**Product**
A palm-sized line-following toy robot with the look of a tracked vehicle, for children from three years up.

**Why**
- Toy chains want a small character toy that works from any sheet of paper and a marker, without an app.
- They order by the season, run it on demo tables and send faulty ones back. It must survive rough hands.

**What it does**
- Follows a marker line 5 to 8 mm wide, round bends down to 50 mm radius, at 100 mm/s or more.
- Lights up, makes sound and answers a pat on the head.
- Carries 10 g of small cargo.
- Has two arms that a child poses: 25° of lift, and 15° in and out with both arms together. They stay where they are put.

**Limits**
- At most 130 mm long, 75 mm wide and 95 mm high, to suit a shelf box 80 mm deep.
- At most 100 g with cells.
- Two strong colours that can't flake off.

**Power**
- IEC LR44 button cells (11.6 x 5.4 mm), packed with the toy; their number is open.
- 3 V, 0.21 W on average, 1.5 hours of play.

**Loads from a child**
- 10 N on a hand or on the rim of the cargo space.
- 20 N on the head, face or tracks.
- 45 N from a palm on top of the head.

**Use and standards**
- Indoors, on paper on a table or floor.
- EN 71-1 and EN IEC 62115. The cells stay shut in after drops and come out only with a tool.

**Volume**
- 200,000 a year.

**Maker**
- An ordinary toy factory with plastics, metal, printing, sewing, electronics and packing lines, and the usual suppliers of castings, machined parts, motors, boards and fasteners.

---

## What a 75 g toy has to push and withstand

I aim at 75 g. With 10 g of cargo the weight is 0.83 N. Hands load it far more:

- 10 N on a hand, 26.4 mm ahead of the shoulder axis: 264 N mm.
- 20 N on the brow, 42.5 mm above the collar's seat: 850 N mm.
- 45 N on the crown, which must not reach the switch under it.

So the drive is sized by friction and the shells by fingers. 

## Tracks for show, wheels for steering

| Choice | Taken | Rejected | What settles it |
|---|---|---|---|
| Running gear | Two hidden wheels and a skid, rigid track pods | Driven belts | A belt on 43 mm of ground scrubs in turns: 0.6 × 0.83 × 43/4 = 5.4 N mm. Over a 54 mm gauge and a 12.2 mm radius that is 1.2 mN m, above the drive's 1.0, before the belt's own drag |
| Reduction, 48 to 1 | Worm 1:20, then 10:24 | Spur gears only | At 2.4 to 1 a stage, spurs need five stages |
| Cells | Three pairs of LR44, of which two are drawn | One or two pairs | At 0.07 A, one pair's half of the 0.12 Ah gives 0.9 h, and two pairs may sag after 1 h |
| Cell bay | Back of the head | Body | Gearbox and board fill the floor, pods cover the sides and the tray covers the rear, so no place is left for a door |

The pods clear the paper by 1.2 mm in front and 2.5 mm behind. The wheels stand 30.6 mm apart. When one stops, the body turns about it on a 15.3 mm radius.

The price of the head bay is weight high up, and the supply current in the neck's harness.

## Enough torque from button cells

The worst case is a turn. I take a third of the weight on the skid, at a friction of 0.3: 0.083 N. Its lever about the stopped wheel is 33.7 mm, so the driven wheel needs 0.083 × 33.7/30.6 × 7 = 0.64 mN m. On the straight each wheel needs 0.29.

The motor is a 6 x 12 mm coreless type: 3 V, 20 ohm, 18,000 rpm, which makes 1.59 mN m per ampere. At 54 mA and 30% gear efficiency it gives 1.59 × 0.054 × 48 × 0.3 = 1.2 mN m, or about 1.0 after its own friction. At 165 rpm the 14 mm tyres run at 121 mm/s.

In the tightest bend that is too slow for the outer wheel: the middle of the toy would do 121 × 50/65.3 = 93 mm/s. So the controller raises the outer wheel there to 100 × 65.3/50 = 131 mm/s, or 178 rpm. Its motor then turns at 178 × 48 = 8,540 rpm, which takes 3 × 8,540/18,000 = 1.42 V. For 0.64 mN m and 0.2 of its own friction it draws 54 × 0.84/1.2 = 38 mA, which takes 0.76 V more: 2.2 V in all. With 22 mA for the inner motor and 24 for the rest, the cells give 84 mA. New ones should then leave about 2.3 V; used ones may not. At 90 g, or 100 g with cargo, the wheel needs 0.64 × 100/85 = 0.75 mN m and the motor 43 mA, so 2.3 V in all: two pairs then have no margin, and the third must supply it.

The 1.5 mm steel axles and the wheels' 3.2 mm journals turn in open slots of the chassis. A screwed cover shuts the slots and clamps the motors. The slots stand 0.1 mm closer than the true centres, because the teeth push the axles apart.

## Seeing a marker line

Two infrared pairs look down 22 mm ahead of the wheels, 13 mm apart and 4 mm above the paper. With a 25° half angle each receiver looks at a spot about 3.7 mm across. A 5 mm line covers the spot, and an 8 mm line fits between the two. Black wells keep the emitters' light from the receivers. The motor on the side that sees black stops. Carbon-black ink shows up at the emitters' 940 nm, but many dye-based inks reflect there like paper. Common markers have to be tried; if some stay unseen, the emitters must change to visible red.

## Arms that hold a pose

Each arm has an upright shoulder axis and a cross axis at the elbow. The shoulder post ends 0.3 mm short of the lower lug and the elbow journal 0.3 mm short of the other half, so their screws squeeze the joints. I expect 5 to 15 mN m of friction, still to be tested.

Solid stops take the abuse:

- **Shoulder:** a 2.4 mm finger at 5.05 mm radius takes 264/5.05 = 52 N.
- **Elbow:** horns meet the forearm's sloping roof and floor, whose push passes about 3.2 mm from the axis: 10 × 18.2/3.2 = 57 N.

The shoulders swing 20° each way. Swung in together, the claws touch at about 16°, before the stops.

## Keeping fingers off the weak pieces

- **Crown:** it lands on four ribs after 1 mm. They take 11 N each on average, and the switch keeps 0.3 mm of travel.
- **Visor:** four 3 x 1.2 mm struts stand on the rear shell. One at most 16 mm long buckles at π² × 2300 × 0.43/16² = 38 N, so it could carry the 20 N alone.
- **Neck:** the head tips about the collar's edge, 8.6 mm behind two screws: 850/8.6/2 = 49 N each.
- **Tray:** 10 N on the lip pries about the deck's edge: 10 × 21.8/7.6/2 = 14 N per screw.
- **Pods:** each hangs on two glued I-shaped keys. With 20 N over the shorter rear key, its web sees 20 × 13.7/(1.6 × 6²/6) = 29 MPa if it works alone. ABS yields near 40, but the web's sharp corners raise the stress locally, so they need a radius.
- **Battery door:** two hooks and a captive M2 screw in a metal insert. Ribs arch over the cells from hooks to screw, so that the door doesn't bow and lift its hooks out.

## Two colours, no paint

At 200,000 a year every plastic piece is moulded in its own colour. That asks for even walls, about 1° of draft and partings on the visible seams.

| Pieces | Material | Process and its demands |
|---|---|---|
| Torso, head shells, door, pod panels | Orange ABS | Injection moulding; walls 1.2 to 1.5 mm |
| Chassis, collar, tray, pods, forearms, crown, ears, gear cover, power button | Grey ABS | Injection moulding; slides at the collar's waist and the pods' keys |
| Shoulder barrels, wheels, worms, compound gears | Acetal | Injection moulding; runs well on ABS and steel |
| Visor | Smoked PC | Injection moulding; gated on a hidden tab |
| Diffuser | Milky PP | Injection moulding; bears a press fit |
| Sensor shroud | Black ABS | Injection moulding |
| Tyres | TPE | Moulded; parted at the tread's edge, so no flash runs on the paper |
| Cell contacts | Spring steel, nickel plated | Stamped in a progressive die |
| Boards | FR4 | Etched and soldered |

Motors, cells, speaker, switches, sockets, axles and 21 screws are bought.

## Wires and the order of closing

Six 0.6 mm wires rise from the main board through a slot in the torso and the neck's bore, which lie in line, so that the plug drops through both. A loop in the torso lets them be lifted 25 mm for plugging. The motor leads stay in the body.

1. Screw collar and tray to the torso and turn it over. Drop the arms on their posts.
2. Fill the chassis: shroud, wheels, motors, cover, board, then the pods.
3. Drop the harness through, lower the chassis and drive four screws.
4. Fit contacts, speaker and lamp board in the rear shell. Set it on the neck and plug in.
5. Lay in diffuser, crown and ears. Close the face with four screws from behind.
6. Put in the cells and shut the door.

The owner opens only the door, with a screwdriver.

## Check against the brief

| Target | Verdict |
|---|---|
| 130 x 75 x 95 mm | Met as drawn: 117 x 68 x 86; to be checked again with the head for three pairs of cells |
| 100 g | Not shown yet: 75 + 4 = 79 g with the third pair of cells, or about 86 + 4 = 90 g summed piece by piece; the clutches and the larger head come on top, and must stay within the 10 g left; to be weighed |
| 100 mm/s | To be tested: 121 worked out on the straight, and 100 in the tightest bend, where the controller runs the outer wheel at 131. By the sum above new cells give that with little to spare at 75 g and nothing at 90; whether used cells still do has to be tested |
| Line 5 to 8 mm, 50 mm bends | To be tested, with the controller's program and common markers |
| Light, sound, pat | To be tested, with the controller's program; two eye lamps, a speaker, and a switch that makes after 0.5 mm of crown travel are there |
| Arms 25° and 15° | Met: 32° and about 16°; holding a pose to be tested |
| 10 g cargo | To be tested: with the cargo in the middle of the tray, the empty toy's centre of mass must lie 10 × 23/75 = 3.1 mm ahead of the wheels. If not, a nub 0.5 mm off the paper catches it. The third pair of cells moves that centre back, so all six must be in for the test |
| 3 V, 0.21 W | Open: 3 × 0.07 = 0.21 W just reaches the limit, and the tightest bend takes 3 × 0.084 = 0.25 W. The average over a whole track has to be measured; if it is higher, the controller must cut the share of speaker and lamps |
| 1.5 h | Missed with two pairs: 0.12/0.07 = 1.7 h, but sagging cells may leave 60 to 100 minutes. Most of that falls short, so a third pair must go in, for 4 g. It makes even the 60 minutes 60 × 3/2 = 90, but with nothing to spare, so play on six cells has to be timed. Speaker, door screw and shell leave the bay no room to grow, so the head must be laid out anew within the size limits |
| 10, 20 and 45 N | Visor struts hold by the sum above; the pod keys, once their corners are rounded, the other pieces and the whole toy to be tested |
| Colours | Met |
| Standards, drops | To be tested; the door needs a tool |
| Demo tables | Running life of motors, gears and tyres to be tested |

One weak spot can't stay, since it misses the brief's rough hands: there is no slip clutch. A child who presses the toy down and pushes it loads the gear teeth directly, since the worm can't be driven back. Each wheel needs a clutch between gear and tyre that carries the drive's full torque and slips before a tooth yields; that torque has to be worked out, and the clutch adds pieces on both sides.

The model below still has two pairs of cells, no clutch and sharp corners on the pod keys' webs, and no moulds may be ordered until all three are changed. The faster bends wait for the controller's program and the test on used cells.

design.py (build123d, millimetres) builds the pieces and their assembly, and ends with product, the parts list, where each made piece names the folder of its shop programs. Its other words: bodies: what moves as one, the first standing still; joins: how the copies of a body hold; joints: a tree, each at 0 in the pose drawn; holds_by: the pair that keeps a setting, or hand, or load; stops: copies that meet at the end of a range; couples: gears, screws, belts and cables; followers: pushed along until they touch; rolls: how it runs on the floor; cables: drawn only; order: each copy with the way it comes from, and how far; show: about six seconds of the product at work; along: threaded on before the wire is fixed; carries: the load of its use; yearly: how many are made in a year; spec: the ratings, loads, sizes and flows of such a product; turn: leaves its place by turning; drives: what moves each axis; tools: tool points with their payload. Part 1 of 3:

FILE: design.py
"""Line-following toy robot: helmet head, bell torso, two claw arms, tray and two dummy track pods over two hidden worm-driven wheels."""

from functools import cache
from math import acos, asin, copysign, cos, degrees, hypot, pi, radians, sin, tan

from build123d import *

# x runs to the rear, y to the robot's right; the neck stands on x = 0.

WALL, TORSO_WALL, HULL_WALL = 1.3, 1.2, 1.45
RIB = 1.1
DRAFT, RIB_DRAFT = 1, 0.7
PLAY = 0.15
GRIP = 0.04  # interference of the power button on its stem, and of the diffuser on the lamps
LIP, LIP_IN, LIP_OUT = 0.8, 0.65, 1.22  # stepped lip in the seams: height, and its faces from the outside
SCREW_D, SCREW_HEAD, SCREW_L = 2, 3.8, 6  # thread-forming pan head screws
ARM_SCREW_D, ARM_SCREW_HEAD, ARM_SCREW_L, ARM_PILOT = 1.7, 3.2, 5, 1.3
PILOT, CLEAR, WELL, BOSS, PILOT_DEPTH = 1.6, 2.3, 4.3, 4.1, 6.5
SQUEEZE = 0.3  # a post that ends short by this lets its screw squeeze the joint round it

# Helmet
HEAD_HALF, HEAD_BOTTOM, HEAD_MID, HEAD_TOP = 26.5, 40.8, 59.5, 85.9
HEAD_FULL = (3.1, 2.5)  # fullness from the front, below and above the widest line: 2 is an ellipse
HEAD_ENDS = {-1: (20.7, 62, 2.8, (2.8, 3.2)), 1: (30, 60, 2.4, (1.7, 1.8))}  # face, back: depth, its height, fullness in plan and from the side
HEAD_FLOOR = 44.4
WINDOW = [(0, 78.5), (17.3, 76.2), (20.4, 74.6), (22.2, 71.6), (23.7, 63.5), (23.6, 56), (20.2, 54.8), (18.2, 50.4), (0, 49.3)]
PEAK = [(0, 85.3, -22.4, 81.8, -17, 78.6), (8, 84.8, -21.7, 81.3, -16.6, 78.1), (14, 83, -19.8, 80.1, -15.6, 77.1), (18, 80.6, -16.8, 78.4, -13.4, 75.9), (21.3, 77.3, -12, 76.1, -10.6, 74.1)]  # y, root z, nose x z, heel x z
PEAK_ROOT = -6
HEAD_SCREWS = [(s * y, z) for y, z in ((16.9, 78.6), (15, 47.2)) for s in (-1, 1)]
WELL_FLOOR = 1.4
BELT_Z, BELT_W, BELT_DEPTH = 61.8, 2, 0.5  # groove round the back
VENT_Z, VENT_W, VENT_X, VENT_PITCH, VENTS = (46.5, 49.6), 1.8, 16.3, 3, 3  # sound slots under the back of the head
VISOR_SUNK, VISOR_IN, VISOR_RIM, VISOR_BACK, VISOR_FLANGE = 0.7, 2, 2.6, -8, 1.2
STRUT_W, STRUT_T, STRUT_OFF = 3, 1.2, 3  # the visor's four struts, and their distance from the head's screws
GATE_TAB_Y, GATE_TAB_L, GATE_TAB_W = (23.3, 24.2), 1, 3  # the visor is gated on a tab behind its flange
EYE_Y, EYE_Z, EYE_D = 12.5, 63.3, 13
EAR_Z, EAR_IN, EAR_BASE, EAR_OUT = 60.2, 22.9, 26.6, 29.3
EAR = [(-5, 4.7), (-2.6, 6.9), (0, 7.1), (8.2, 6.6), (10, 4.4)]  # x, half height
EAR_PANEL = [(-2.5, 4), (7.3, 3.4)]
EAR_RIB_X, EAR_RIB_IN, EAR_RIB_Z = (EAR[1][0], 23.5), 17, (5.4, 6.8)  # two ribs behind each ear: their ends, inner edge, and faces from the ear's middle
CROWN = [(-9.2, 5.2), (0, 10), (6.8, 5.2)]  # x, half width
CROWN_TOP, CROWN_R = 86, 52
CROWN_BRIM, CROWN_FOOT, CROWN_TRAVEL, CROWN_TAB = 81.2, 82.6, 1, 1.7
CROWN_LEDGE_Y, CROWN_LEDGE_Z = 7, CROWN_FOOT - CROWN_TRAVEL  # four ribs in the shells stop the crown
DOOR_HALF, DOOR_LOW, DOOR_HIGH, DOOR_TAB, DOOR_TOP, DOOR_SCREW_Z = 13.6, 51, 68.8, (4.8, 3.4), 76.6, 72.8
DOOR_FLOOR, TAB_FLOOR, DOOR_SEAT, HOOK_Y, HOOK_W, HOOK = 21.5, 18.5, 20.4, 2.9, 4, 0.8
DOOR_RIB_Y, DOOR_RIB_X, DOOR_RIB_FLAT = 2, 22, 3  # two upright ribs in the door: their place, their edge at both ends, and half of the flat behind the cells
WASHER_D, WASHER_T = 3.8, 0.5  # keeps the screw in the door, and bears on the insert
INSERT_D, INSERT_L, INSERT_HOLE = 3, 3, 2.65  # M2 heat-set insert, and the hole into which its knurl melts

# Cell bay for four IEC LR44 (AG13) cells, boards and speaker in the head
CELL_D, CELL_H, CELL_X, CELL_Z = 11.6, 5.4, 20, 60
BAY_W, BAY_WALL, PARTITION, BAY_TOP = 11.9, 1.2, 0.9, 24.6
BAY_FLOOR, BAY_Z = CELL_X - BAY_W / 2, (CELL_Z - BAY_W / 2, CELL_Z + BAY_W / 2)
SCOOP_Y, SCOOP_X, SCOOP_Z = (1.6, 11.4), (16.5, 19), 68  # lets a nail under the cells
MARK_Y, MARK_L, MARK_W, MARK_DEPTH = (4, 9.6), 3.2, 0.8, 0.3  # plus and minus in the floor of each bay
CONTACT_T, CONTACT_W, CONTACT_L, CONTACT_RISE, TAIL_W, TAIL_L, TAIL_PLAY = 0.2, 7, 10.9, 0.5, 3, 3.6, 0.05
FLARE_X, FLARE, FLARE_R = 9.6, 30, 0.8  # the contact's top edge is bent back over the chamfer of its wall
FLARE_ARC = radians(FLARE) * (FLARE_R + CONTACT_T / 2)
TONGUE_W, TONGUE_ROOT, TONGUE_TIP, TONGUE_GAP, TONGUE_R, BARB = 3, 9, 1.7, 0.4, 1, 0.15
TONGUE_SET = 8  # degrees that a free tongue stands further out, so that it still presses on the thinnest cells
TONGUE_ANGLE = degrees(asin((CONTACT_RISE - CONTACT_T) / (TONGUE_ROOT - TONGUE_TIP)))
BAY_HALF = PARTITION + 2 * CELL_H + 2 * CONTACT_RISE
CONTACTS = [(-BAY_HALF, 1), (-PARTITION, -1), (PARTITION, 1), (BAY_HALF, -1)]  # y of the wall, way the tongue points
SPEAKER_X, SPEAKER_Z, DUCT_BORE = 8.5, 57, 18.6  # the speaker faces backward into a tube that ends at the sound slots
BOARD_T, BOARD_HOLE, LEAD_HOLE = 1, 2.2, 0.9
LAMP_BOARD_X, LAMP_BOARD_HALF, LAMP_BOARD_LOW, LAMP_BOARD_TOP = 0, 16, 52.3, 77
LAMP_POST_Y, LAMP_POST_Z = 13.5, 55.3
PAT_Z, PAT_REACH, PAT_T, PAT_FEET = LAMP_BOARD_TOP - 1.9, 3.2, 1.65, (5.3, 1.7)
PAT_TRAVEL, PAT_PRESS = 1.5, 0.2  # the switch's key stands a little in, and so holds the crown up against the shells
PAT_X = LAMP_BOARD_X - BOARD_T - PAT_T / 2
HEAD_SOCKETS = {"neck": (0, 56), "cells": (6, 69.6), "speaker": (-6, 69.6)}  # y, z

# Neck and torso
NECK_R, NECK_BORE, NECK_KEY, NECK_LOW, NECK_STEP, NECK_TOP = 10.6, 6.7, 9.3, 39.3, 42.6, 46.1
BELL = [(9, -23.2, 19, 19.4), (17, -21.2, 18.8, 19.2), (24, -18.7, 18.2, 18.8), (30, -16.2, 17, 17.5), (35.5, -13.6, 15.2, 15.1), (41, -10.7, 12.6, 11.7)]  # z, front, back, half width
BELL_X, BELL_FULL = 1, (2, 2.8)
BIB = [(-26, 17), (-17.6, 25.2), (-10, 31.1), (0, 36.4), (4.5, 38.3)]  # the bib's edge from the side
BIB_SUNK, BIB_BEVEL = 0.45, 1.7  # the bib lies under the torso's skin, which is bevelled toward it
BADGE = [(0, 36.3), (5.6, 37.4), (8.6, 34.3), (3.2, 27.8)]  # y, z
COLLAR_SCREW_X, COLLAR_SCREW_Y, COLLAR_SEAT, BEAM_X, BEAM_Z = 2, 5.5, 34.8, 2.9, 31.4
WIRE_SLOT_X, WIRE_SLOT_HALF = (-5.8, -1.7), 4.6
SEAM_Z, LEDGE_Z, SKIRT_Z, SKIRT_EDGE = 11, 13, 18.6, 16.3
HULL = [(1.8, -21.6, 18.2, 38), (3.4, -23.4, 19.6, 40.2), (6.5, -25.1, 20.1, 41.5), (SEAM_Z, -26.2, 20.3, 42.4)]  # z, nose, half width, tail
NOSE_BOW, NOSE_R, TAIL_BOW, TAIL_R = 6, 9, 2.2, 4
DECK = [(16, 39.2, 14.8), (27.4, 36.7, 13.3), (30.7, 34.6, 11)]  # z, back, half width
TRAY_Z, TRAY_WALL, TRAY_FLOOR = DECK[-1][0], 1.1, 1.1
TRAY_SCREW_X, TRAY_SCREW_Y, TRAY_SEAT = 27, 4.3, TRAY_Z - 5.2
TRAY_FOOT = [(18.4, 16.8), (20, 18.7), (50, 17.2), (52.6, 14.6)]  # x, half width
TRAY_MOUTH = [(13.6, 20.6), (16, 23), (55, 21), (57.4, 18.4)]
TRAY_RIM = [(12, 38.9), (40.2, 40.4), (44.2, 43.5), (59, 43.5)]  # x, z
FLOOR_Z, FLOOR_TOP = HULL[0][0], 3
ARCHES, ARCH_W, ARCH_TOP = (-10, 0, 10), 6.4, 8.2
SKID_X, NUB_X, NUB_Z = -18, 35, 0.5
TAIL_SCREW_X, TAIL_SCREW_Y, TAIL_SEAT = 35.6, 14.4, 6

# Arms
SHOULDER_X, SHOULDER_Y, ARM_Z, BARREL_R, BARREL_H, POST_D = -27.3, 12.5, 16.35, 4.7, 4.3, 4.4
LUG_R, LUG_TOP, LUG_ROOT = 5, 21.4, -20.6
LUG_RIB_END = -12
LUG_LOW, LUG_HIGH = ARM_Z - BARREL_H / 2, ARM_Z + BARREL_H / 2
SHOULDER_SEAT, SHOULDER_SWING, FINGER_IN, FINGER_R, FINGER_W, FINGER_DROP = 12.7, 20, 3.9, 6.2, 2.4, 1.8
ELBOW, ELBOW_DROOP, ELBOW_LIFT = 8.2, 2, 32
JOURNAL_D, EYE_R, BLADE, HORN, HORN_X, ARM_SEAT = 3.8, 3.1, 1.7, 1.25, (-4.3, -6.3), 2.75  # blade and horn are half thicknesses
BLADE_ROOT, PAD_D = 2.1, 5.8  # half thickness of the blade behind the forearm's friction pads
FOREARM = [(-13, 3.9), (-2.5, 7.7), (3, 2.4)]  # x from the elbow, half height
FOREARM_PLATE = [(-12, 1.6), (-1.6, 5.1), (2.6, 2)]
FOREARM_HALF, PLATE_HALF, ARM_WALL, ARM_PEG_X, ARM_PEG_D = 3.4, 4, 1.2, -10.3, 1.6
CLAW_X, CLAW_R, CLAW_BORE, CLAW_HALF, CLAW_BEVEL = -18.2, 7.2, 3.2, 3.6, 0.7
CLAW_MOUTH = [(-8, 6.6), (-5.3, 5.2), (-5.9, 3.9), (-5.9, 3), (-5.5, 2.3), (-4.8, 2), (-4, 2.3), (0, 2.3)]  # from the claw's centre: a blunt tip with a lip

# Pods
POD_FRONT, POD_BACK, POD_R = (-11.4, 13.4), (31.8, 12.4), (12.2, 9.9)
POD_L = hypot(POD_BACK[0] - POD_FRONT[0], POD_BACK[1] - POD_FRONT[1])
POD_Y, POD_W, POD_BAND, POD_WEB, PANEL_T = 20.8, 12.5, 1.7, 9.7, 1.3
POD_WALL = 1
PANEL_Z = POD_WEB + POD_WALL
HUBS = [(0, 7.1, 3.7, 2.6, 11.4), (POD_L, 4.9, 2.7, POD_L - 1.2, POD_L - 9.4)]  # x, radius, dish, ends of the bar
HUB_TOP, BAR_W = 12.9, 2.9
PANEL_PEGS, PANEL_PEG = [(x, s * y) for x, y in ((9.5, 6.3), (33.5, 5.3)) for s in (-1, 1)], (5.4, 3.4)
WEB_WINDOW = (16.4, 15)
FIELD, DIMPLE_X, DIMPLE_PITCH, DIMPLE_D = [(9.6, 11), (17.2, 2.9), (29.4, 2.9), (34.6, 9.6)], 17.3, 3.7, 1.8
KEYS = [(*POD_FRONT, 10), (*POD_BACK, 6)]  # x, z and height of the pod's two I-shaped keys, whose grooves grip the body's wall
KEY_W, KEY_WEB, KEY_FLANGE, KEY_END, KEY_IN, KEY_OUT = 5.6, 1.6, 1.2, 16.8, 18.65, HULL[-1][2]

# Wheel drives: worm 1 to 20, then 10 teeth on 24
MODULE, PRESSURE, BACKLASH, SHIFT = 0.4, 20, 0.05, 0.35
WORM_TEETH, PINION_TEETH, WHEEL_TEETH, WORM_D = 20, 10, 24, 4.8
TYRE_D, RIM_D, TYRE_Y, TYRE_W, TYRE_EDGE, TYRE_STRETCH = 14, 10.4, 15.3, 2.6, 0.7, 0.4
WHEEL_JOURNAL, WHEEL_COLLAR, WHEEL_FLANGE, WHEEL_WEB, END_FLOAT = 3.2, 4.6, 11.6, 1.4, 0.2
WHEEL_LIP, WHEEL_LEAD_IN = 0.7, 0.3  # thickness of the outer flange, and the chamfer over which the tyre goes on
AXLE_X, AXLE_Z, AXLE_D, AXLE_L, AXLE_Y, AXLE_GRIP = 12, TYRE_D / 2, 1.5, 10, 3, 0.02
IDLER_X = AXLE_X + MODULE * (PINION_TEETH + WHEEL_TEETH) / 2
MOTOR_Y, MOTOR_Z, MOTOR_X = 7.5, AXLE_Z + (MODULE * WORM_TEETH + WORM_D) / 2 + BACKLASH, IDLER_X + 3.9
MOTOR_D, MOTOR_L, MOTOR_SHAFT, MOTOR_REACH = 6, 12, 0.8, 4
WORM_HUB, WORM_FROM, WORM_TO, WORM_GRIP, LEAD = 0.9, 1.5, 6.2, 0.015, pi * MODULE
GEAR_Y, GEAR_W, WORM_WHEEL_W = 9, 2.4, 2
BEARING_TOP, BEARING_IN, BEARING_OUT = AXLE_Z + 0.8, (3.3, 4.6), (11.8, 13.1)  # the gearbox's inner and outer wall
SLOT_LEAD = 0.05  # the slots stand this much closer each, so that the teeth push the axles apart to their true centres
SUMP_PLAY, SUMP_WALL, TYRE_WINDOW_L, TYRE_WINDOW_Y = 0.25, 0.85, 13.4, 17.7
CRADLES = (MOTOR_X + 2, MOTOR_X + 8)
COVER_FRONT, COVER_HALF, COVER_TOP = 5.3, BEARING_OUT[1], 17.7
COVER_SCREWS = ((AXLE_X + IDLER_X) / 2, sum(CRADLES) / 2)
COVER_SPRING, SADDLE_IN = 0.2, 3.4  # the rear screw bends the roof down on its boss, which clamps the motors; drawn unbent

# Main board, line sensors and power button
MAIN_Z, MAIN_FRONT, MAIN_BACK, MAIN_HALF, MAIN_SCREW_X, MAIN_SCREW_Y = 15, -17, 3, 16.3, -0.2, 13
SENSOR_X, SENSOR_Y, SENSOR_PAIR, SENSOR_Z, TOWER_R, TOWER_TOP = -10, 6.5, 4.5, 4, 3.2, 9.2
LED_D, LED_FLANGE, LED_H, LED_PITCH = 3, 3.8, 5.2, 2.54
POWER_X, BUTTON_D, BUTTON_Z = -1.8, 9, 0.9
MAIN_SOCKETS = {"neck": (-8.2, 0), "left": (-6.9, -12), "right": (-6.9, 12)}
SOCKET_T, SOCKET_L, PLUG_OUT, WIRE_D = 2.9, 4.25, 1.6, 0.6  # JST SH, 1 mm pitch

# Bought units
LATCHING_PUSH_SWITCH_W = 7  # body width, both ways
LATCHING_PUSH_SWITCH_H = 7.2  # body height above the board
LATCHING_PUSH_SWITCH_OUT = 12  # stem's top above the board when out
LATCHING_PUSH_SWITCH_STEM = 3  # stem width, along the rows
LATCHING_PUSH_SWITCH_STEM_Y = 3  # stem width, across the rows
LATCHING_PUSH_SWITCH_TRAVEL = 2.5  # full travel
LATCHING_PUSH_SWITCH_PIN = 2.54  # pin spacing in a row
LATCHING_PUSH_SWITCH_ROW = 5  # distance between the two rows
LATCHING_PUSH_SWITCH_CAP = []  # round push-on cap: diameter, top above the board
SPEAKER_D = 20  # outside diameter
SPEAKER_H = 4  # depth over all
SPEAKER_RIM = 1.6  # width of the gasket on the rim
SPEAKER_RIM_H = 0.5  # gasket thickness
SPEAKER_TRAY = 2  # basket depth, rim to floor
SPEAKER_FLOOR = 14.6  # diameter of the basket's floor
SPEAKER_CUP = 10  # magnet cup diameter
SPEAKER_VENT = 1.6  # vents in the floor

CUT, KEEP = Mode.SUBTRACT, Mode.INTERSECT
ON_FLOOR = (Align.CENTER, Align.CENTER, Align.MIN)
UP, DOWN, AHEAD, BACK, RIGHT, LEFT = (0, 0, 1), (0, 0, -1), (-1, 0, 0), (1, 0, 0), (0, 1, 0), (0, -1, 0)
SIDES = (-1, 1)


def peg(at, way, d, length, draft=0.0):
    """A round peg, boss or hole that is d across at its start and narrows by the draft."""
    plane = Plane(at, z_dir=way)
    return Solid.make_cone(d / 2, d / 2 - length * tan(radians(draft)), length, plane) if draft else Solid.make_cylinder(d / 2, length, plane)


def pilot(at, way, depth=PILOT_DEPTH, d=PILOT):
    """The hole for a thread-forming screw, with its lead-in."""
    return peg(at, way, d + 0.05, depth, RIB_DRAFT) + peg(at, way, d + 0.5, 0.4, 40)


def slab(xs, ys, zs, along=UP, draft=0.0):
    """A box between the given limits that narrows by the draft toward along."""
    low, high = (Vector(*(pick(v) for v in (xs, ys, zs))) for pick in (min, max))
    box = Solid.make_box(*(high - low), Plane(low))
    if not draft:
        return box
    length = abs((high - low).dot(Vector(along)))
    return prism(box.faces().sort_by(Axis((0, 0, 0), along))[0], along, length, draft)


def prism(face, way, length, draft=0.0):
    """A flat outline drawn out along way, narrowing by the draft."""
    if not draft:
        return Solid.extrude(face, Vector(way) * length)
    end = grown(face, -length * tan(radians(draft))).translate(Vector(way) * length)
    return Solid.make_loft([face.outer_wire(), end.outer_wire()], ruled=True)


def grown(face, by):
    return Face(face.outer_wire().offset_2d(by, kind=Kind.INTERSECTION)) if by else face


def polygon(points, plane=Plane.XY):
    return Face(Wire.make_polygon([plane.from_local_coords(p) for p in points]))


def both_sides(half, plane=Plane.XY):
    """A polygon that is symmetric about the plane's x axis."""
    return polygon([*half, *((u, -v) for u, v in half[::-1] if v)], plane)


def across(y, z=0):
    """The plane at y whose axes are x and z."""
    return Plane((0, y, z), x_dir=BACK, z_dir=(0, -1, 0))


def squircle(angle, full):
    c, s = cos(radians(angle)), sin(radians(angle))
    r = (abs(c) ** full + abs(s) ** full) ** (-1 / full)
    return r * c, r * s


@cache
def helmet(side, inset=0.0):
    """The face (-1) or back (1) of the helmet as a solid, lofted through level sections; it runs a little past the seam."""
    depth, widest, full, ends = HEAD_ENDS[side]
    limits, rows = (HEAD_BOTTOM + inset, HEAD_TOP - inset), []
    for angle in range(-77, 78, 7):
        wide, high = squircle(angle, HEAD_FULL[angle > 0])
        z = HEAD_MID + high * abs(limits[angle > 0] - HEAD_MID)
        power = ends[z > widest]
        reach = (depth - inset) * (1 - ((z - widest) / (limits[z > widest] - widest)) ** power) ** (1 / power)
        points = [(side * reach * u, (HEAD_HALF - inset) * wide * v, z) for u, v in (squircle(a, full) for a in range(-105, 106, 15))]
        rows.append(Wire([Edge.make_spline(points, parameters=list(range(len(points)))), Edge.make_line(points[-1], points[0])]))
    return Solid.make_loft(rows)


def seam_band(inner, outer, x, length):
    """A band that follows the helmet's seam between two depths under the skin."""
    loops = []
    for inset in (outer, inner):
        points = []
        for angle in range(0, 360, 10):
            wide, high = squircle(angle, HEAD_FULL[0 < angle < 180])
            points.append((x, (HEAD_HALF - inset) * wide, HEAD_MID + high * ((HEAD_TOP - HEAD_MID if high > 0 else HEAD_MID - HEAD_BOTTOM) - inset)))
        loops.append(Wire([Edge.make_spline(points, periodic=True)]))
    return Solid.extrude(Face(loops[0], loops[1:]), (length, 0, 0))


def window_outline(x, margin):
    """The visor's opening with its stepped chin."""
    half, middle, high = WINDOW[4][0], (WINDOW[0][1] + WINDOW[-1][1]) / 2, (WINDOW[0][1] - WINDOW[-1][1]) / 2
    top, corner, bend, temple, cheek, step, round_, chin, bottom = ((y + margin * y / half, z + margin * (z - middle) / high) for y, z in WINDOW)
    with BuildLine(Plane.YZ.offset(x)) as opening:
        for s in SIDES:
            side = lambda *points: [(s * y, z) for y, z in points]
            ThreePointArc(*side(corner, bend, temple))
            ThreePointArc(*side(temple, cheek, step))
            ThreePointArc(*side(step, round_, chin))
        ThreePointArc(corner, top, (-corner[0], corner[1]))
        ThreePointArc(chin, bottom, (-chin[0], chin[1]))
    return opening.wire()


def window(start, end, margin, draft):
    """The opening drawn along x, narrowing by the draft toward its end."""
    return Solid.make_loft([window_outline(start, margin), window_outline(end, margin - abs(end - start) * tan(radians(draft)))], ruled=True)


def peak():
    rows = []
    for y, root, nose_x, nose_z, heel_x, heel_z in [*((-r[0], *r[1:]) for r in PEAK[:0:-1]), *PEAK]:
        rise = (root - nose_z) * 0.72
        tip = [(nose_x + 2.2, nose_z + rise), (nose_x + 0.5, nose_z + 0.62 * rise), (nose_x, nose_z)]
        with BuildLine(across(y)) as section:
            Line((PEAK_ROOT, root), tip[0])
            ThreePointArc(*tip)
            Polyline(tip[2], (heel_x, heel_z), (PEAK_ROOT, heel_z - 0.2), (PEAK_ROOT, root))
        rows.append(section.wire())
    return Solid.make_loft(rows)


def ear_notch(side, length=10):
    return prism(grown(both_sides(EAR, across(side * (EAR_IN - 0.05), EAR_Z)), PLAY), (0, side, 0), length)


def crown_notch(length=8):
    return prism(grown(both_sides(CROWN, Plane.XY.offset(CROWN_LEDGE_Z)), 0.2), UP, length)


def crown_ribs(xs, low, way):
    """Two ribs under a shell's roof, on which the crown lands."""
    return [slab(xs, (s * CROWN_LEDGE_Y - RIB / 2, s * CROWN_LEDGE_Y + RIB / 2), (low, HEAD_TOP), way, -RIB_DRAFT) for s in SIDES]


def neck_key(z, length, margin=0.0):
    """The neck's six-sided waist, which keeps the head from turning."""
    return prism(grown(polygon([(NECK_KEY * sin(radians(a)), NECK_KEY * cos(radians(a))) for a in range(0, 360, 60)], Plane.XY.offset(z)), margin), UP, length)


def neck_notch(length=4):
    ridge = NECK_STEP + 12 * tan(radians(RIB_DRAFT))
    gable = prism(polygon([(-12, ridge - length), (-12, NECK_STEP), (0, ridge), (12, NECK_STEP), (12, ridge - length)], across(-12)), RIGHT, 24)
    return (peg((0, 0, ridge + 1), DOWN, 2 * (NECK_R + PLAY), length + 2) & gable) + neck_key(NECK_STEP - 1, HEAD_FLOOR - NECK_STEP + 2, PLAY)


def head_floor(side):
    return prism(polygon([(-side * 8, 38), (-side * 8, HEAD_FLOOR - 0.1), (side * 30, HEAD_FLOOR + 0.375), (side * 30, 38)], across(-30)), RIGHT, 60)


def make_face_shell():
    with BuildPart() as room:
        add(helmet(-1, WALL))
        with BuildSketch(Plane.YZ.offset(-8)):  # cores out the peak
            with BuildLine():
                ThreePointArc((-13, 80.5), (0, 82.1), (13, 80.5))
            trace(line_width=1.4)
        extrude(amount=-9.5, taper=DRAFT)
        add(head_floor(-1), mode=CUT)
        add(crown_ribs((-4.2, -22), WINDOW[0][1] + 1.4, AHEAD), mode=CUT)
        add([peg((-20, y, z), BACK, BOSS + 0.3, 21, RIB_DRAFT) for y, z in HEAD_SCREWS], mode=CUT)
        add([slab((-12, -0.3), (y - 1.2, y + 1.2), (HEAD_BOTTOM, z), BACK, RIB_DRAFT) for y, z in HEAD_SCREWS[2:]], mode=CUT)  # ties the lower bosses to the floor
    with BuildPart() as shell:
        add(helmet(-1))
        add(window(-23, -7, 0.2, DRAFT), mode=CUT)
        fillet(shell.faces().sort_by(SortBy.AREA)[-1].inner_wires()[0].edges(), 0.3)
        add(peak())
        add(room.part, mode=CUT)
        split(bisect_by=Plane.YZ, keep=Keep.BOTTOM)
        add(seam_band(LIP_OUT, LIP_IN, 0, LIP) - [peg((-1, y, z), BACK, WELL + 3.2, 3) for y, z in HEAD_SCREWS] - crown_notch().translate((LIP, 0, 0)))
        add([ear_notch(-1), ear_notch(1), crown_notch(), neck_notch()], mode=CUT)
        add([pilot((0, y, z), AHEAD) for y, z in HEAD_SCREWS], mode=CUT)
    return shell.part


def door_outline(x, margin=0.0):
    """The door with the round tab that takes its screw."""
    half = [(DOOR_HALF - 2.5, DOOR_LOW), (DOOR_HALF, DOOR_LOW + 2.5), (DOOR_HALF, DOOR_HIGH - 1.2), (DOOR_HALF - 1.2, DOOR_HIGH), (DOOR_TAB[0], DOOR_HIGH), (DOOR_TAB[1], DOOR_TOP - 2.6)]
    with BuildLine(Plane.YZ.offset(x)) as edge:
        Polyline(*((-y, z) for y, z in half[::-1]), *half)
        ThreePointArc(half[-1], (0, DOOR_TOP), (-half[-1][0], half[-1][1]))
    return grown(Face(edge.wire()), margin)


def belt_groove():
    start, narrow, wide = EAR[-1][0] - 1, BELT_W / 2 - 0.25, BELT_W / 2
    return prism(polygon([(start, BELT_Z - narrow), (32, BELT_Z - wide), (32, BELT_Z + wide), (start, BELT_Z + narrow)], across(-30)), RIGHT, 60) - helmet(1, BELT_DEPTH)


def hook_windows():
    return [slab((DOOR_FLOOR + 0.5, DOOR_FLOOR - 3), (s * HOOK_Y - HOOK_W / 2 - 0.3, s * HOOK_Y + HOOK_W / 2 + 0.3), (DOOR_LOW, DOOR_LOW + 3.6), AHEAD, DRAFT) for s in SIDES]


def vents():
    with BuildSketch(Plane.YZ.offset(VENT_X)) as slots:
        with Locations((0, sum(VENT_Z) / 2)), GridLocations(VENT_PITCH, 0, VENTS, 1):
            RectangleRounded(VENT_W, VENT_Z[1] - VENT_Z[0], 0.5)
    return [prism(slot, BACK, 10, -RIB_DRAFT) for slot in slots.sketch.faces()]


def duct_bore(more=0.0):
    return peg((SPEAKER_X, 0, SPEAKER_Z), BACK, DUCT_BORE + 2 * more, DOOR_FLOOR - SPEAKER_X, DRAFT)


def speaker_duct():
    """A closed tube with four lugs round its mouth. The speaker shuts it, and the glue fills the notch for the cells' leads."""
    with BuildPart() as duct:
        add(peg((SPEAKER_X, 0, SPEAKER_Z), BACK, DUCT_BORE + 2, DOOR_FLOOR - SPEAKER_X, -DRAFT))
        with BuildSketch(Plane((SPEAKER_X - 1.5, 0, SPEAKER_Z), x_dir=RIGHT, z_dir=BACK)) as lugs:
            with PolarLocations(SPEAKER_D / 2 + 0.65, 4, 45):
                Rectangle(RIB, RIB)
        add([prism(face, BACK, DOOR_FLOOR - SPEAKER_X, -DRAFT) for face in lugs.sketch.faces()])
        add([duct_bore(), slab((SPEAKER_X + 3.4, SPEAKER_X - 1), (-0.7, 0.7), (SPEAKER_Z, SPEAKER_Z + SPEAKER_D), AHEAD, -DRAFT)], mode=CUT)
    return duct.part


def scoop(ys, wall=0.0):
    """The ramp over a bay by which a nail gets behind the cells."""
    ramp = [(SCOOP_X[0] - 1.9 * wall, BAY_Z[1] - 0.1), (SCOOP_X[1] - 0.4 * wall, SCOOP_Z + wall), (DOOR_FLOOR + 0.2, SCOOP_Z + wall + 0.05), (DOOR_FLOOR + 0.2, BAY_Z[1] - 0.1)]
    return prism(polygon(ramp, across(min(ys))), RIGHT, abs(ys[1] - ys[0]))


def contact_walls():
    """The partition and the bay's two ends rise behind the contacts, and end in a chamfer that leads the cells in."""
    face = [(DOOR_FLOOR - 0.1, 0.1), (BAY_FLOOR + FLARE_X - 0.1, 0.13), (BAY_TOP, 0.6)]  # x, and how far it stands back
    floor = Plane.XY.offset(CELL_Z - CONTACT_W / 2)
    ends = [polygon([*((x, s * (BAY_HALF + back)) for x, back in face), (BAY_TOP, s * (DOOR_HALF + 0.3)), (face[0][0], s * (DOOR_HALF + 0.3))], floor) for s in SIDES]
    return [prism(wall, UP, CONTACT_W) for wall in (both_sides([(x, PARTITION - back) for x, back in face], floor), *ends)]


def polarity_marks():
    """Plus at the partition, minus at the ends."""
    with BuildSketch(Plane.YZ.offset(BAY_FLOOR)) as marks:
        with Locations(*[(s * y, CELL_Z) for y in MARK_Y for s in SIDES]):
            Rectangle(MARK_L, MARK_W)
        with Locations(*[(s * MARK_Y[0], CELL_Z) for s in SIDES]):
            Rectangle(MARK_W, MARK_L)
    return [prism(mark, AHEAD, MARK_DEPTH) for mark in marks.sketch.faces()]


def well_mouth(y, z):
    """Blunts the skin's edge where an upper screw well breaks out"""
    r = WELL / 2 - 0.3
    with BuildPart() as mouth:
        with BuildSketch(Plane.XZ):
            with BuildLine():
                nose = TangentArc((0.5, 0), (r, r - 0.5), tangent=(1, 0))
                Polyline(nose @ 1, (r + 0.2, 12), (0, 12), (0, 0), nose @ 0)
            make_face()
        revolve(axis=Axis.Z)
    return Plane((5, y + copysign(0.6, y), z + 0.7), z_dir=BACK) * mouth.part


def bay_block():
    """The outside of the cell bay."""
    return slab((BAY_FLOOR - BAY_WALL, DOOR_FLOOR), (-BAY_HALF - 1.4, BAY_HALF + 1.4), (BAY_Z[0] - 1.35, BAY_Z[1] + 1.35), AHEAD, DRAFT)


def ear_ribs():
    """The ears bear on these."""
    return [slab(EAR_RIB_X, (s * EAR_RIB_IN, s * EAR_OUT), [EAR_Z + t * z for z in EAR_RIB_Z], AHEAD, 0.5) & helmet(1, WALL / 2) for s in SIDES for t in SIDES]


def make_rear_shell():
    bay_back = BAY_FLOOR - BAY_WALL
    with BuildPart() as room:
        add(helmet(1, WALL))
        add(head_floor(1), mode=CUT)
        add(prism(door_outline(DOOR_FLOOR - BAY_WALL, BAY_WALL), BACK, 12, -DRAFT), mode=CUT)
        add([slab((23.2, 40), (-30, 30), (40, 90)), slab((DOOR_FLOOR - BAY_WALL, 40), (-30, 30), (40, DOOR_LOW + 1))], mode=CUT)  # fills the crevices round the recess
        add([slab((5.5, 30), (y, 2 * y), (40, z + 1.3), BACK, -DRAFT) for y, z in HEAD_SCREWS[2:]], mode=CUT)  # and beside the lower wells
        add(prism(door_outline(TAB_FLOOR - BAY_WALL, BAY_WALL - 0.1), BACK, 12, -DRAFT) & slab((0, 40), (-6.2, 6.2), (DOOR_HIGH - 1, 90)), mode=CUT)
        add(peg((TAB_FLOOR, 0, DOOR_SCREW_Z), AHEAD, 5.8, 6.2, DRAFT), mode=CUT)
        add([bay_block(), scoop((-SCOOP_Y[1] - BAY_WALL, SCOOP_Y[1] + BAY_WALL), BAY_WALL)], mode=CUT)
        add(speaker_duct(), mode=CUT)
        add(slab((VENT_X - 3, DOOR_FLOOR), (-VENTS * VENT_PITCH / 2, VENTS * VENT_PITCH / 2), (40, VENT_Z[1]), BACK, -DRAFT) - duct_bore(0.5), mode=CUT)  # shuts the sound slots off from the head's inside
        add([peg((LAMP_BOARD_X, s * LAMP_POST_Y, LAMP_POST_Z), BACK, BOSS - 0.1, 25, -RIB_DRAFT) for s in SIDES], mode=CUT)
        add(crown_ribs((LAMP_BOARD_X, 24), LAMP_BOARD_TOP - 1.5, BACK), mode=CUT)  # they also back the top of the lamp board
    with BuildPart() as wells:
        add([peg((0, y, z), BACK, WELL + 2.4, 22, -DRAFT) for y, z in HEAD_SCREWS])
    with BuildPart() as shell:
        add(helmet(1))
        add((room.part + seam_band(5, LIP_IN - 0.1, -0.5, LIP + 0.6)) - wells.part, mode=CUT)
        split(bisect_by=Plane.YZ, keep=Keep.TOP)
        add(ear_ribs())
        add(belt_groove(), mode=CUT)
        add([pilot((LAMP_BOARD_X, s * LAMP_POST_Y, LAMP_POST_Z), BACK, 9) for s in SIDES], mode=CUT)
        add(prism(door_outline(DOOR_FLOOR), BACK, 10, -DRAFT), mode=CUT)
        add(prism(door_outline(TAB_FLOOR, -0.1), BACK, 4, -DRAFT) & slab((TAB_FLOOR, 30), (-6, 6), (DOOR_HIGH + 0.25, 90), BACK, -DRAFT), mode=CUT)
        add([slab((BAY_FLOOR, DOOR_FLOOR + 0.5), (s * PARTITION, s * BAY_HALF), BAY_Z, BACK, -RIB_DRAFT) for s in SIDES], mode=CUT)
        add([slab((bay_back - 0.5, BAY_FLOOR + 0.5), (y, y + way * (CONTACT_T + TAIL_PLAY)), (CELL_Z - TAIL_W / 2, CELL_Z + TAIL_W / 2)) for y, way in CONTACTS], mode=CUT)
        add(contact_walls())
        add([*hook_windows(), *vents(), *polarity_marks(), *(scoop([s * y for y in SCOOP_Y]) for s in SIDES)], mode=CUT)
        add(peg((TAB_FLOOR, 0, DOOR_SCREW_Z), AHEAD, INSERT_HOLE + 0.04, INSERT_L + 2, RIB_DRAFT), mode=CUT)
        add([peg((WELL_FLOOR, y, z), BACK, WELL, 22, -DRAFT) for y, z in HEAD_SCREWS], mode=CUT)
        add([well_mouth(y, z) for y, z in HEAD_SCREWS[:2]], mode=CUT)
        add([peg((0, y, z), BACK, CLEAR, WELL_FLOOR) for y, z in HEAD_SCREWS], mode=CUT)
        add([ear_notch(-1), ear_notch(1), crown_notch(), neck_notch()], mode=CUT)
    return shell.part


def door_ribs():
    """They arch over the cells from the hooks to the screw's boss, so that the door can't bow and lift its hooks out."""
    back = CELL_X + CELL_D / 2 + PLAY
    edge = [(DOOR_RIB_X, DOOR_LOW + 1), (back, CELL_Z - DOOR_RIB_FLAT), (back, CELL_Z + DOOR_RIB_FLAT), (DOOR_RIB_X, DOOR_HIGH - 2), (DOOR_RIB_X, DOOR_SCREW_Z)]
    arch = prism(polygon([*edge, (32, edge[-1][1]), (32, edge[0][1])], across(-DOOR_HALF)), RIGHT, 2 * DOOR_HALF)
    return [slab((32, DOOR_FLOOR), (s * DOOR_RIB_Y - 0.6, s * DOOR_RIB_Y + 0.6), (DOOR_LOW, DOOR_TOP), AHEAD, RIB_DRAFT) & arch for s in SIDES]


def make_battery_door():
    toe = DOOR_FLOOR - BAY_WALL - PLAY
    with BuildPart() as room:
        add(helmet(1, WALL + 0.2))
        add(peg((TAB_FLOOR, 0, DOOR_SCREW_Z), BACK, WELL + 2, 12, -RIB_DRAFT), mode=CUT)
        add(slab((32, DOOR_FLOOR), (-15, 15), (DOOR_HIGH - 2.6, DOOR_HIGH - 1.3), AHEAD, RIB_DRAFT), mode=CUT)
        add([slab((32, DOOR_FLOOR), (s * 10, s * 15), (DOOR_LOW - 1, DOOR_LOW + 3), AHEAD, DRAFT) for s in SIDES], mode=CUT)  # the corners seat on these
        add(slab((32, CELL_X + CELL_D / 2 + 0.15), (-11.5, 11.5), (CELL_Z - 1.7, CELL_Z - 0.35), AHEAD, RIB_DRAFT), mode=CUT)  # keeps the cells down
        add([slab((28, toe - 1), (s * HOOK_Y - HOOK_W / 2, s * HOOK_Y + HOOK_W / 2), (DOOR_LOW + 0.2, DOOR_LOW + 1.5), AHEAD, RIB_DRAFT) for s in SIDES], mode=CUT)
        add(door_ribs(), mode=CUT)
    with BuildPart() as door:
        add(helmet(1))
        add(prism(door_outline(TAB_FLOOR - 0.5, -PLAY), BACK, 14, RIB_DRAFT), mode=KEEP)
        add(room.part, mode=CUT)
        add(belt_groove(), mode=CUT)
        add([slab((toe - 1, toe), (s * HOOK_Y - HOOK_W / 2 + 0.2, s * HOOK_Y + HOOK_W / 2 - 0.2), (DOOR_LOW - HOOK, DOOR_LOW + 1)) for s in SIDES])
        add(peg((DOOR_SEAT, 0, DOOR_SCREW_Z), BACK, WELL, 10, -DRAFT), mode=CUT)
        add([peg((TAB_FLOOR, 0, DOOR_SCREW_Z), BACK, CLEAR, 3), peg((TAB_FLOOR, 0, DOOR_SCREW_Z), BACK, WASHER_D + 2 * PLAY, WASHER_T)], mode=CUT)
    return door.part


def make_visor():
    with BuildPart() as flange:
        add(helmet(-1, WALL + 0.1))
        add(window(VISOR_BACK, -24, VISOR_FLANGE, DRAFT), mode=KEEP)
        add([peg((0, y, z), AHEAD, BOSS + 0.5, 22) for y, z in HEAD_SCREWS], mode=CUT)
    with BuildPart() as struts:  # they stand on the rear shell's screw wells, which so clamp the visor in its window
        for y, z in HEAD_SCREWS:
            z += copysign(STRUT_OFF, HEAD_MID - z)
            add(slab((0, -22), (y - STRUT_W / 2, y + STRUT_W / 2), (z - STRUT_T / 2, z + STRUT_T / 2), AHEAD, -0.5))
        add(helmet(-1, WALL + 0.4), mode=KEEP)
    with BuildPart() as visor:
        add(helmet(-1, VISOR_SUNK))
        add(window(VISOR_BACK - 0.5, -24, -PLAY, RIB_DRAFT), mode=KEEP)
        add(flange.part)
        add(helmet(-1, VISOR_RIM), mode=CUT)
        add(helmet(-1, VISOR_IN) & window(VISOR_BACK, -24, -1.5, DRAFT), mode=CUT)
        add(struts.part)
        add(slab((VISOR_BACK, VISOR_BACK + GATE_TAB_L), GATE_TAB_Y, (HEAD_MID - GATE_TAB_W / 2, HEAD_MID + GATE_TAB_W / 2), BACK, DRAFT))
    return visor.part


def make_diffuser():
    """Two milky discs that lie behind the visor, on tubes that grip the eye lamps' flanges."""
    foot = LAMP_BOARD_X - BOARD_T
    with BuildPart() as room:
        add(helmet(-1, VISOR_IN + 1.3))
        add([peg((foot, s * EYE_Y, EYE_Z), AHEAD, LED_FLANGE + 1.8, 19, -0.5) - peg((foot, s * EYE_Y, EYE_Z), AHEAD, LED_FLANGE - GRIP, 19, 0.5) for s in SIDES], mode=CUT)
    with BuildPart() as diffuser:
        with BuildSketch(Plane.YZ.offset(foot)):
            with Locations((-EYE_Y, EYE_Z), (EYE_Y, EYE_Z)):
                Circle(EYE_D / 2 + 0.5)
            with Locations((0, EYE_Z)):
                Rectangle(2 * EYE_Y, 5)
        extrude(amount=-19, taper=DRAFT)
        add(helmet(-1, VISOR_IN + 0.15), mode=KEEP)
        add(room.part, mode=CUT)
    return diffuser.part


def make_crown_button():
    dome = lambda less: Solid.make_sphere(CROWN_R - less, Plane((-2, 0, CROWN_TOP - CROWN_R), x_dir=DOWN, z_dir=BACK))
    (front, _), (_, half), (back, _) = CROWN
    tabs = [(-1, (front + RIB, front - CROWN_TAB), (-2, 2)), (1, (back - RIB, back + CROWN_TAB), (-2, 2)), *((-1, (-2.4, 0.3), (s * 8.2, s * (half + CROWN_TAB))) for s in SIDES)]
    with BuildPart() as crown:
        add(prism(both_sides(CROWN, Plane.XY.offset(CROWN_FOOT)), UP, 5, DRAFT))
        add(dome(0), mode=KEEP)
        for side, xs, ys in tabs:  # four tabs under the shells
            add(slab(xs, ys, (CROWN_BRIM + 0.2, 84)) & helmet(side, WALL + 0.02))
        add(prism(grown(both_sides(CROWN, Plane.XY.offset(CROWN_BRIM)), -RIB), UP, 6, DRAFT) & dome(1.3), mode=CUT)
        add(peg((PAT_X, 0, PAT_Z + PAT_REACH), UP, 2, CROWN_TOP - 0.8 - PAT_Z - PAT_REACH, -DRAFT))
    return crown.part


def make_ear_cap():
    """Built on its inner edge, z outward."""
    base, top = EAR_BASE - EAR_IN, EAR_OUT - EAR_IN
    outline = lambda z, less: grown(both_sides(EAR, Plane.XY.offset(z)), -less).outer_wire()
    with BuildPart() as ear:
        add(Solid.make_loft([outline(0, 0), outline(base, 0.06), outline(top, 1.6)], ruled=True))
        add(Solid.make_loft([outline(0, 1.2), outline(base - 0.3, 1.26), outline(top - 1.4, 2.2)], ruled=True), mode=CUT)
        with Locations((0, -7.5, 0), (0, 7.5, 0)):  # brim behind the shells
            Box(5, 1.8, 1.35, align=ON_FLOOR)
        with BuildSketch(Plane.XY.offset(top)) as panel:
            add(both_sides(EAR_PANEL))
            fillet(panel.vertices(), 1.5)
            offset(amount=-0.6, mode=CUT)
        extrude(amount=-0.4, mode=CUT)
    return ear.part


@cache
def bell(inset=0.0):
    rows = []
    for z, front, back, half in BELL:
        points = []
        for angle in range(0, 360, 15):
            u, v = squircle(angle, BELL_FULL[not 90 < angle < 270])
            points.append((BELL_X + u * ((back - BELL_X if u > 0 else BELL_X - front) - inset), v * (half - inset), z))
        rows.append(Wire([Edge.make_spline(points, periodic=True, parameters=list(range(len(points) + 1)))]))
    return Solid.make_loft(rows)


def over_bib(drop=0.0):
    """All that lies over the bib's edge."""
    with BuildPart() as over:
        with BuildSketch(Plane.XZ):
            with BuildLine():
                edge = Spline(*[(x + 0.45 * drop, z - drop) for x, z in BIB])
                Polyline(edge @ 1, ((edge @ 1).X + 0.2, NECK_LOW - drop), (50, NECK_LOW - drop), (50, 70), (-50, 70), (-50, BIB[0][1] - drop), edge @ 0)
            make_face()
        extrude(amount=45, both=True)
    return over.part


def make_collar():
    with BuildPart() as room:
        add(bell(BIB_SUNK + 1.4) & slab((-30, 30), (-30, 30), (0, NECK_LOW - 1.3)))
        add(peg((0, 0, NECK_STEP - 1.4), DOWN, 2 * NECK_R - 2.8, 6, -DRAFT))
        add(peg((0, 0, NECK_TOP), DOWN, 2 * NECK_BORE, 6, -DRAFT))
        for s in SIDES:  # webs tie the bosses to the neck's wall
            add(slab((-NECK_R, NECK_R), (s * COLLAR_SCREW_Y - 0.7, s * COLLAR_SCREW_Y + 0.7), (NECK_TOP, NECK_LOW - 1.3), DOWN, RIB_DRAFT), mode=CUT)
            add(slab((-NECK_R, NECK_R), (s * COLLAR_SCREW_Y, s * NECK_R), (NECK_TOP, NECK_STEP - 1.4)), mode=CUT)
    with BuildPart() as badge:
        with BuildLine(Plane.YZ.offset(-11)) as shield:
            Polyline(*BADGE[1:], *((-y, z) for y, z in BADGE[:0:-1]))
            ThreePointArc(BADGE[1], BADGE[0], (-BADGE[1][0], BADGE[1][1]))
        add(prism(Face(shield.wire()), AHEAD, 8, 6))
        add(bell(BIB_SUNK - 0.55), mode=KEEP)
    with BuildPart() as collar:
        add(bell(BIB_SUNK) & slab((-30, BIB[-1][0]), (-30, 30), (0, NECK_LOW + 0.1)))
        add(peg((-2.2, 0, 20), UP, 30.3, 25, DRAFT) + slab((-8, 20), (-20, 20), (20, 45)), mode=KEEP)  # a land on the bib's tip
        add(badge.part)
        add(peg((0, 0, NECK_LOW - 2), UP, 2 * NECK_R + 0.1, NECK_STEP - NECK_LOW + 2, DRAFT))
        add(neck_key(NECK_STEP - 1, 4))
        add(peg((0, 0, NECK_TOP), DOWN, 2 * NECK_R, NECK_TOP - HEAD_FLOOR - 0.2, -DRAFT))
        add(room.part, mode=CUT)
        add(over_bib(), mode=KEEP)
        add([peg((COLLAR_SCREW_X, s * COLLAR_SCREW_Y, COLLAR_SEAT), UP, BOSS - 0.1, NECK_TOP - COLLAR_SEAT, -RIB_DRAFT) for s in SIDES])
        add([pilot((COLLAR_SCREW_X, s * COLLAR_SCREW_Y, COLLAR_SEAT), UP, NECK_TOP - COLLAR_SEAT - 1.2) for s in SIDES], mode=CUT)
    return collar.part


def hull_outline(z, row=HULL[-1], inset=0.0):
    """The body in plan: a bowed nose and tail between straight sides."""
    nose, half, tail = row[1] + inset, row[2] - inset, row[3] - inset
    with BuildSketch(Plane.XY.offset(z)) as plan:
        with BuildLine():
            front = ThreePointArc((nose + NOSE_BOW, -half), (nose, 0), (nose + NOSE_BOW, half))
            back = ThreePointArc((tail - TAIL_BOW, half), (tail, 0), (tail - TAIL_BOW, -half))
            Line(front @ 1, back @ 0)
            Line(back @ 1, front @ 0)
        make_face()
        fillet(plan.vertices().filter_by_position(Axis.X, nose, 0), NOSE_R - inset)
        fillet(plan.vertices().filter_by_position(Axis.X, 0, tail), TAIL_R - inset)
    return plan.sketch.face()


@cache
def hull(inset=0.0):
    return Solid.make_loft([hull_outline(row[0], row, inset).outer_wire() for row in HULL])


def skirt(inset, low):
    """The torso's lower wall: shoulders in front, a chamfered ledge behind."""
    outline = lambda z, more: hull_outline(z, inset=inset + more).outer_wire()
    edge, top = SKIRT_EDGE - 0.4 * inset, SKIRT_Z - inset
    with BuildPart() as wall:
        add(prism(hull_outline(low, inset=inset), UP, LUG_TOP - inset - low, 1.5))
        fillet(wall.edges().group_by(Axis.Z)[-1], 1.6 - inset)
        add(slab((-4 - inset, 50), (-25, 25), (edge - 0.6, 25)) - Solid.make_loft([outline(edge - 0.6, -0.5), outline(top, 2.2 - 0.4 * inset)], ruled=True), mode=CUT)
        add(slab((-40, -10), (LUG_R - SHOULDER_Y - inset + 0.2, SHOULDER_Y - LUG_R + inset - 0.2), (low - 1, 25), UP, -DRAFT), mode=CUT)
    return wall.part

def deck(inset):
    rows = []
    for k, (z, back, half) in enumerate(DECK):
        with BuildSketch(Plane.XY.offset(z - inset * (0, 0.3, 1)[k])) as plan:
            add(both_sides([(8, half - inset * (1, 1, 0.4)[k]), (back - inset * (1, 1, 0.4)[k], half - inset * (1, 1, 0.4)[k])]))
            fillet(plan.vertices(), 1.2 if inset else 2)
        rows.append(plan.sketch.face().outer_wire())
    return Solid.make_loft(rows, ruled=True)


def lug(side, z, radius, root):
    """A shoulder lug in plan, round in front."""
    y = side * SHOULDER_Y
    with BuildSketch(Plane.XY.offset(z)) as plan:
        with BuildLine():
            nose = ThreePointArc((SHOULDER_X, y - radius), (SHOULDER_X - radius, y), (SHOULDER_X, y + radius))
            Polyline(nose @ 1, (root, y + radius), (root, y - radius), nose @ 0)
        make_face()
    return plan.sketch.face()


def arm_notch(side, front=-35):
    return slab((front, LUG_ROOT + 0.2), (side * (SHOULDER_Y - LUG_R - 0.35), side * 22), (SEAM_Z - 1, LUG_HIGH), UP, DRAFT)


def key_slot(side, x, z, height, way):
    """The slot, up or down from the seam, that takes the web of a pod's key."""
    end = z + way * (height / 2 + 0.03)
    return slab((x - KEY_WEB / 2 - PLAY, x + KEY_WEB / 2 + PLAY), (side * (KEY_IN - 0.6), side * (KEY_OUT + 0.6)), (end, SEAM_Z - way * (LIP + 0.2)), (0, 0, -way), -DRAFT)


def key_pad(side, x, inside, end, draft=0.0):
    """A land on the body's wall that fills the grooves of a pod's key."""
    return slab((x - KEY_W / 2 - 0.5, x + KEY_W / 2 + 0.5), (side * inside, side * KEY_OUT), (SEAM_Z, end), UP, draft)


def torso_seats():
    """The floors of the wells in which the collar's and the tray's bosses stand."""
    return [(x, s * y, z) for x, y, z in ((COLLAR_SCREW_X, COLLAR_SCREW_Y, COLLAR_SEAT), (TRAY_SCREW_X, TRAY_SCREW_Y, TRAY_SEAT)) for s in SIDES]


def make_torso():
    with BuildPart() as room:
        add(bell(TORSO_WALL) - over_bib(TORSO_WALL + 0.1))
        add([skirt(TORSO_WALL, SEAM_Z - 1), deck(TORSO_WALL)])
        add([key_pad(s, x, KEY_IN + 0.1, LUG_TOP, -0.5) for s in SIDES for x, z, height in KEYS], mode=CUT)
        add(prism(hull_outline(SEAM_Z - 0.5, inset=LIP_IN - 0.1), UP, LIP + 0.6))
        add([peg((x, y, z - WELL_FLOOR), UP, WELL + 2.2, 7, -DRAFT) for x, y, z in torso_seats()], mode=CUT)
        add([slab((COLLAR_SCREW_X + s * BEAM_X - 0.65, COLLAR_SCREW_X + s * BEAM_X + 0.65), (-20, 20), (NECK_LOW, BEAM_Z), DOWN, RIB_DRAFT) for s in SIDES], mode=CUT)  # two beams carry the collar's wells
        add([slab((-30, LUG_ROOT + 1.5), (s * (SHOULDER_Y - LUG_R), s * 25), (LUG_HIGH, SEAM_Z - 1), DOWN, RIB_DRAFT) for s in SIDES], mode=CUT)  # shuts the body behind the arms
        add([slab((LUG_ROOT, LUG_RIB_END), (s * SHOULDER_Y - RIB / 2, s * SHOULDER_Y + RIB / 2), (LUG_TOP + 4, LUG_HIGH + 0.1), DOWN, RIB_DRAFT) for s in SIDES], mode=CUT)  # ties each lug to the bell
    with BuildPart() as tail_bosses:
        add([peg((TAIL_SCREW_X, s * TAIL_SCREW_Y, TAIL_SEAT + WELL_FLOOR), UP, BOSS, TRAY_Z, -RIB_DRAFT) for s in SIDES])
        add(deck(WALL / 2) + slab((0, 50), (-25, 25), (0, SKIRT_Z - 0.9)), mode=KEEP)
    with BuildPart() as lugs:
        add([prism(lug(s, LUG_HIGH, LUG_R, -14), UP, LUG_TOP - LUG_HIGH + 0.1, 1.5) for s in SIDES])
        fillet(lugs.edges().group_by(Axis.Z)[-1], 0.7)
    with BuildPart() as torso:
        add(bell() - over_bib())
        skin = torso.faces().sort_by(SortBy.AREA)[-1]
        chamfer(skin.edges().filter_by_position(Axis.X, BIB[0][0], 0).filter_by_position(Axis.Z, LUG_TOP, NECK_LOW), BIB_BEVEL, BIB_SUNK, reference=skin)
        add([skirt(0, SEAM_Z) & slab((LUG_ROOT, 50), (-25, 25), (0, 30)), deck(0)])
        add(prism(hull_outline(SEAM_Z, inset=0.1), UP, LEDGE_Z - SEAM_Z, 8) & slab((-30, -15), (-9, 9), (0, 30)))
        split(bisect_by=Plane.XY.offset(SEAM_Z), keep=Keep.TOP)
        add(lugs.part)
        add(room.part - slab((-30, LUG_ROOT + 2), (-25, 25), (LUG_HIGH, 50)), mode=CUT)
        add(tail_bosses.part)
        add([arm_notch(s) for s in SIDES], mode=CUT)
        add([key_pad(s, x, KEY_OUT - 0.5, z + height / 2 + 0.2, 0.5) for s in SIDES for x, z, height in KEYS])
        add([key_slot(s, *key, 1) for s in SIDES for key in KEYS], mode=CUT)
        for s in SIDES:
            foot = (SHOULDER_X, s * SHOULDER_Y, LUG_LOW + SQUEEZE)
            add(peg(foot, UP, POST_D - 0.7, 0.3, -45) + peg(Vector(foot) + (0, 0, 0.3), UP, POST_D - 0.1, BARREL_H, -DRAFT))  # the shoulder's pivot
            add(pilot(foot, UP, LUG_TOP - WALL - foot[2]), mode=CUT)
            foot = (TAIL_SCREW_X, s * TAIL_SCREW_Y, TAIL_SEAT + WELL_FLOOR)
            add(pilot(foot, UP, SKIRT_Z - WALL - foot[2]), mode=CUT)
        add([peg(at, UP, WELL, 7, -DRAFT) for at in torso_seats()], mode=CUT)
        add([peg(at, DOWN, CLEAR, 2) for at in torso_seats()], mode=CUT)
        add(wire_slot(), mode=CUT)
    return torso.part


def wire_slot():
    """Lies in line with the neck's bore, so that the harness plug drops straight through both."""
    return slab(WIRE_SLOT_X, (-WIRE_SLOT_HALF, WIRE_SLOT_HALF), (BEAM_Z - 2, NECK_LOW), UP, DRAFT)


def over_tray():
    return prism(polygon([(-10, TRAY_RIM[0][1]), *TRAY_RIM, (80, TRAY_RIM[-1][1]), (80, 70), (-10, 70)], across(-50)), RIGHT, 100)


def make_tray():
    height = TRAY_RIM[-1][1] + 0.1 - TRAY_Z
    flare = lambda less: Solid.make_loft([grown(both_sides(half, Plane.XY.offset(z)), -less).outer_wire() for half, z in ((TRAY_FOOT, TRAY_Z), (TRAY_MOUTH, TRAY_Z + height))], ruled=True)
    with BuildPart() as tray:
        add(flare(0))
        fillet(tray.edges().filter_by(lambda e: e.bounding_box().size.Z > 1), 1.5)
        add(flare(TRAY_WALL + 0.05) & slab((0, 70), (-30, 30), (TRAY_Z + TRAY_FLOOR, 50)), mode=CUT)
        add(over_tray(), mode=CUT)
        add([peg(at, UP, BOSS - 0.1, TRAY_Z - TRAY_SEAT, -RIB_DRAFT) for at in torso_seats()[2:]])
        add([pilot(at, UP, TRAY_Z - TRAY_SEAT) for at in torso_seats()[2:]], mode=CUT)
    return tray.part


def sensor_tower(side, z, radius):
    with BuildSketch(Plane.XY.offset(z)) as plan:
        with Locations((SENSOR_X, side * SENSOR_Y)):
            SlotCenterToCenter(SENSOR_PAIR, 2 * radius)
    return plan.sketch.face()


def finger_fan(side):
    """The pocket in which a barrel's finger runs; its flanks are the shoulder's stops."""
    inner, outer = FINGER_IN - 2 * PLAY, FINGER_R + 2 * PLAY
    half = [(inner, 0), *(turned(at, SHOULDER_SWING) for at in ((inner, 0), (inner, FINGER_W / 2), (outer, FINGER_W / 2)))]
    floor = Plane((SHOULDER_X, side * SHOULDER_Y, LUG_LOW - FINGER_DROP - PLAY))
    return prism(both_sides([*half, (outer + 1, half[-1][1])], floor), UP, FINGER_DROP + 1)


def tip_radius(count, shift=0.0):
    return MODULE * (count / 2 + 1 + shift - 0.1 * (shift > 0))


def sumps(side, wall=0.0):
    """The troughs in the floor in which a wheel's gear and its worm wheel run, shut off from the paper."""
    gears = [(AXLE_X, GEAR_Y, GEAR_W, tip_radius(WHEEL_TEETH, -SHIFT)), (IDLER_X, MOTOR_Y - WORM_WHEEL_W / 2, WORM_WHEEL_W, tip_radius(WORM_TEETH))]
    more, under = END_FLOAT + 0.1 + wall, slab((0, 30), (-20, 20), (0, FLOOR_TOP))
    return [peg((x, side * (y - more), AXLE_Z), (0, side, 0), 2 * (tip + SUMP_PLAY + wall), width + 2 * more) & under for x, y, width, tip in gears]


def bearing_slot(side, x, d, wall):
    """An open slot across one of the gearbox's walls, which the cover shuts."""
    with BuildSketch(across(side * (wall[0] - 0.2))) as slot:
        with Locations((x, AXLE_Z)):
            Circle((d + PLAY) / 2)
            Rectangle(d + PLAY, d, align=(Align.CENTER, Align.MIN))
    return prism(slot.sketch.face(), (0, side, 0), wall[1] - wall[0] + 0.4)
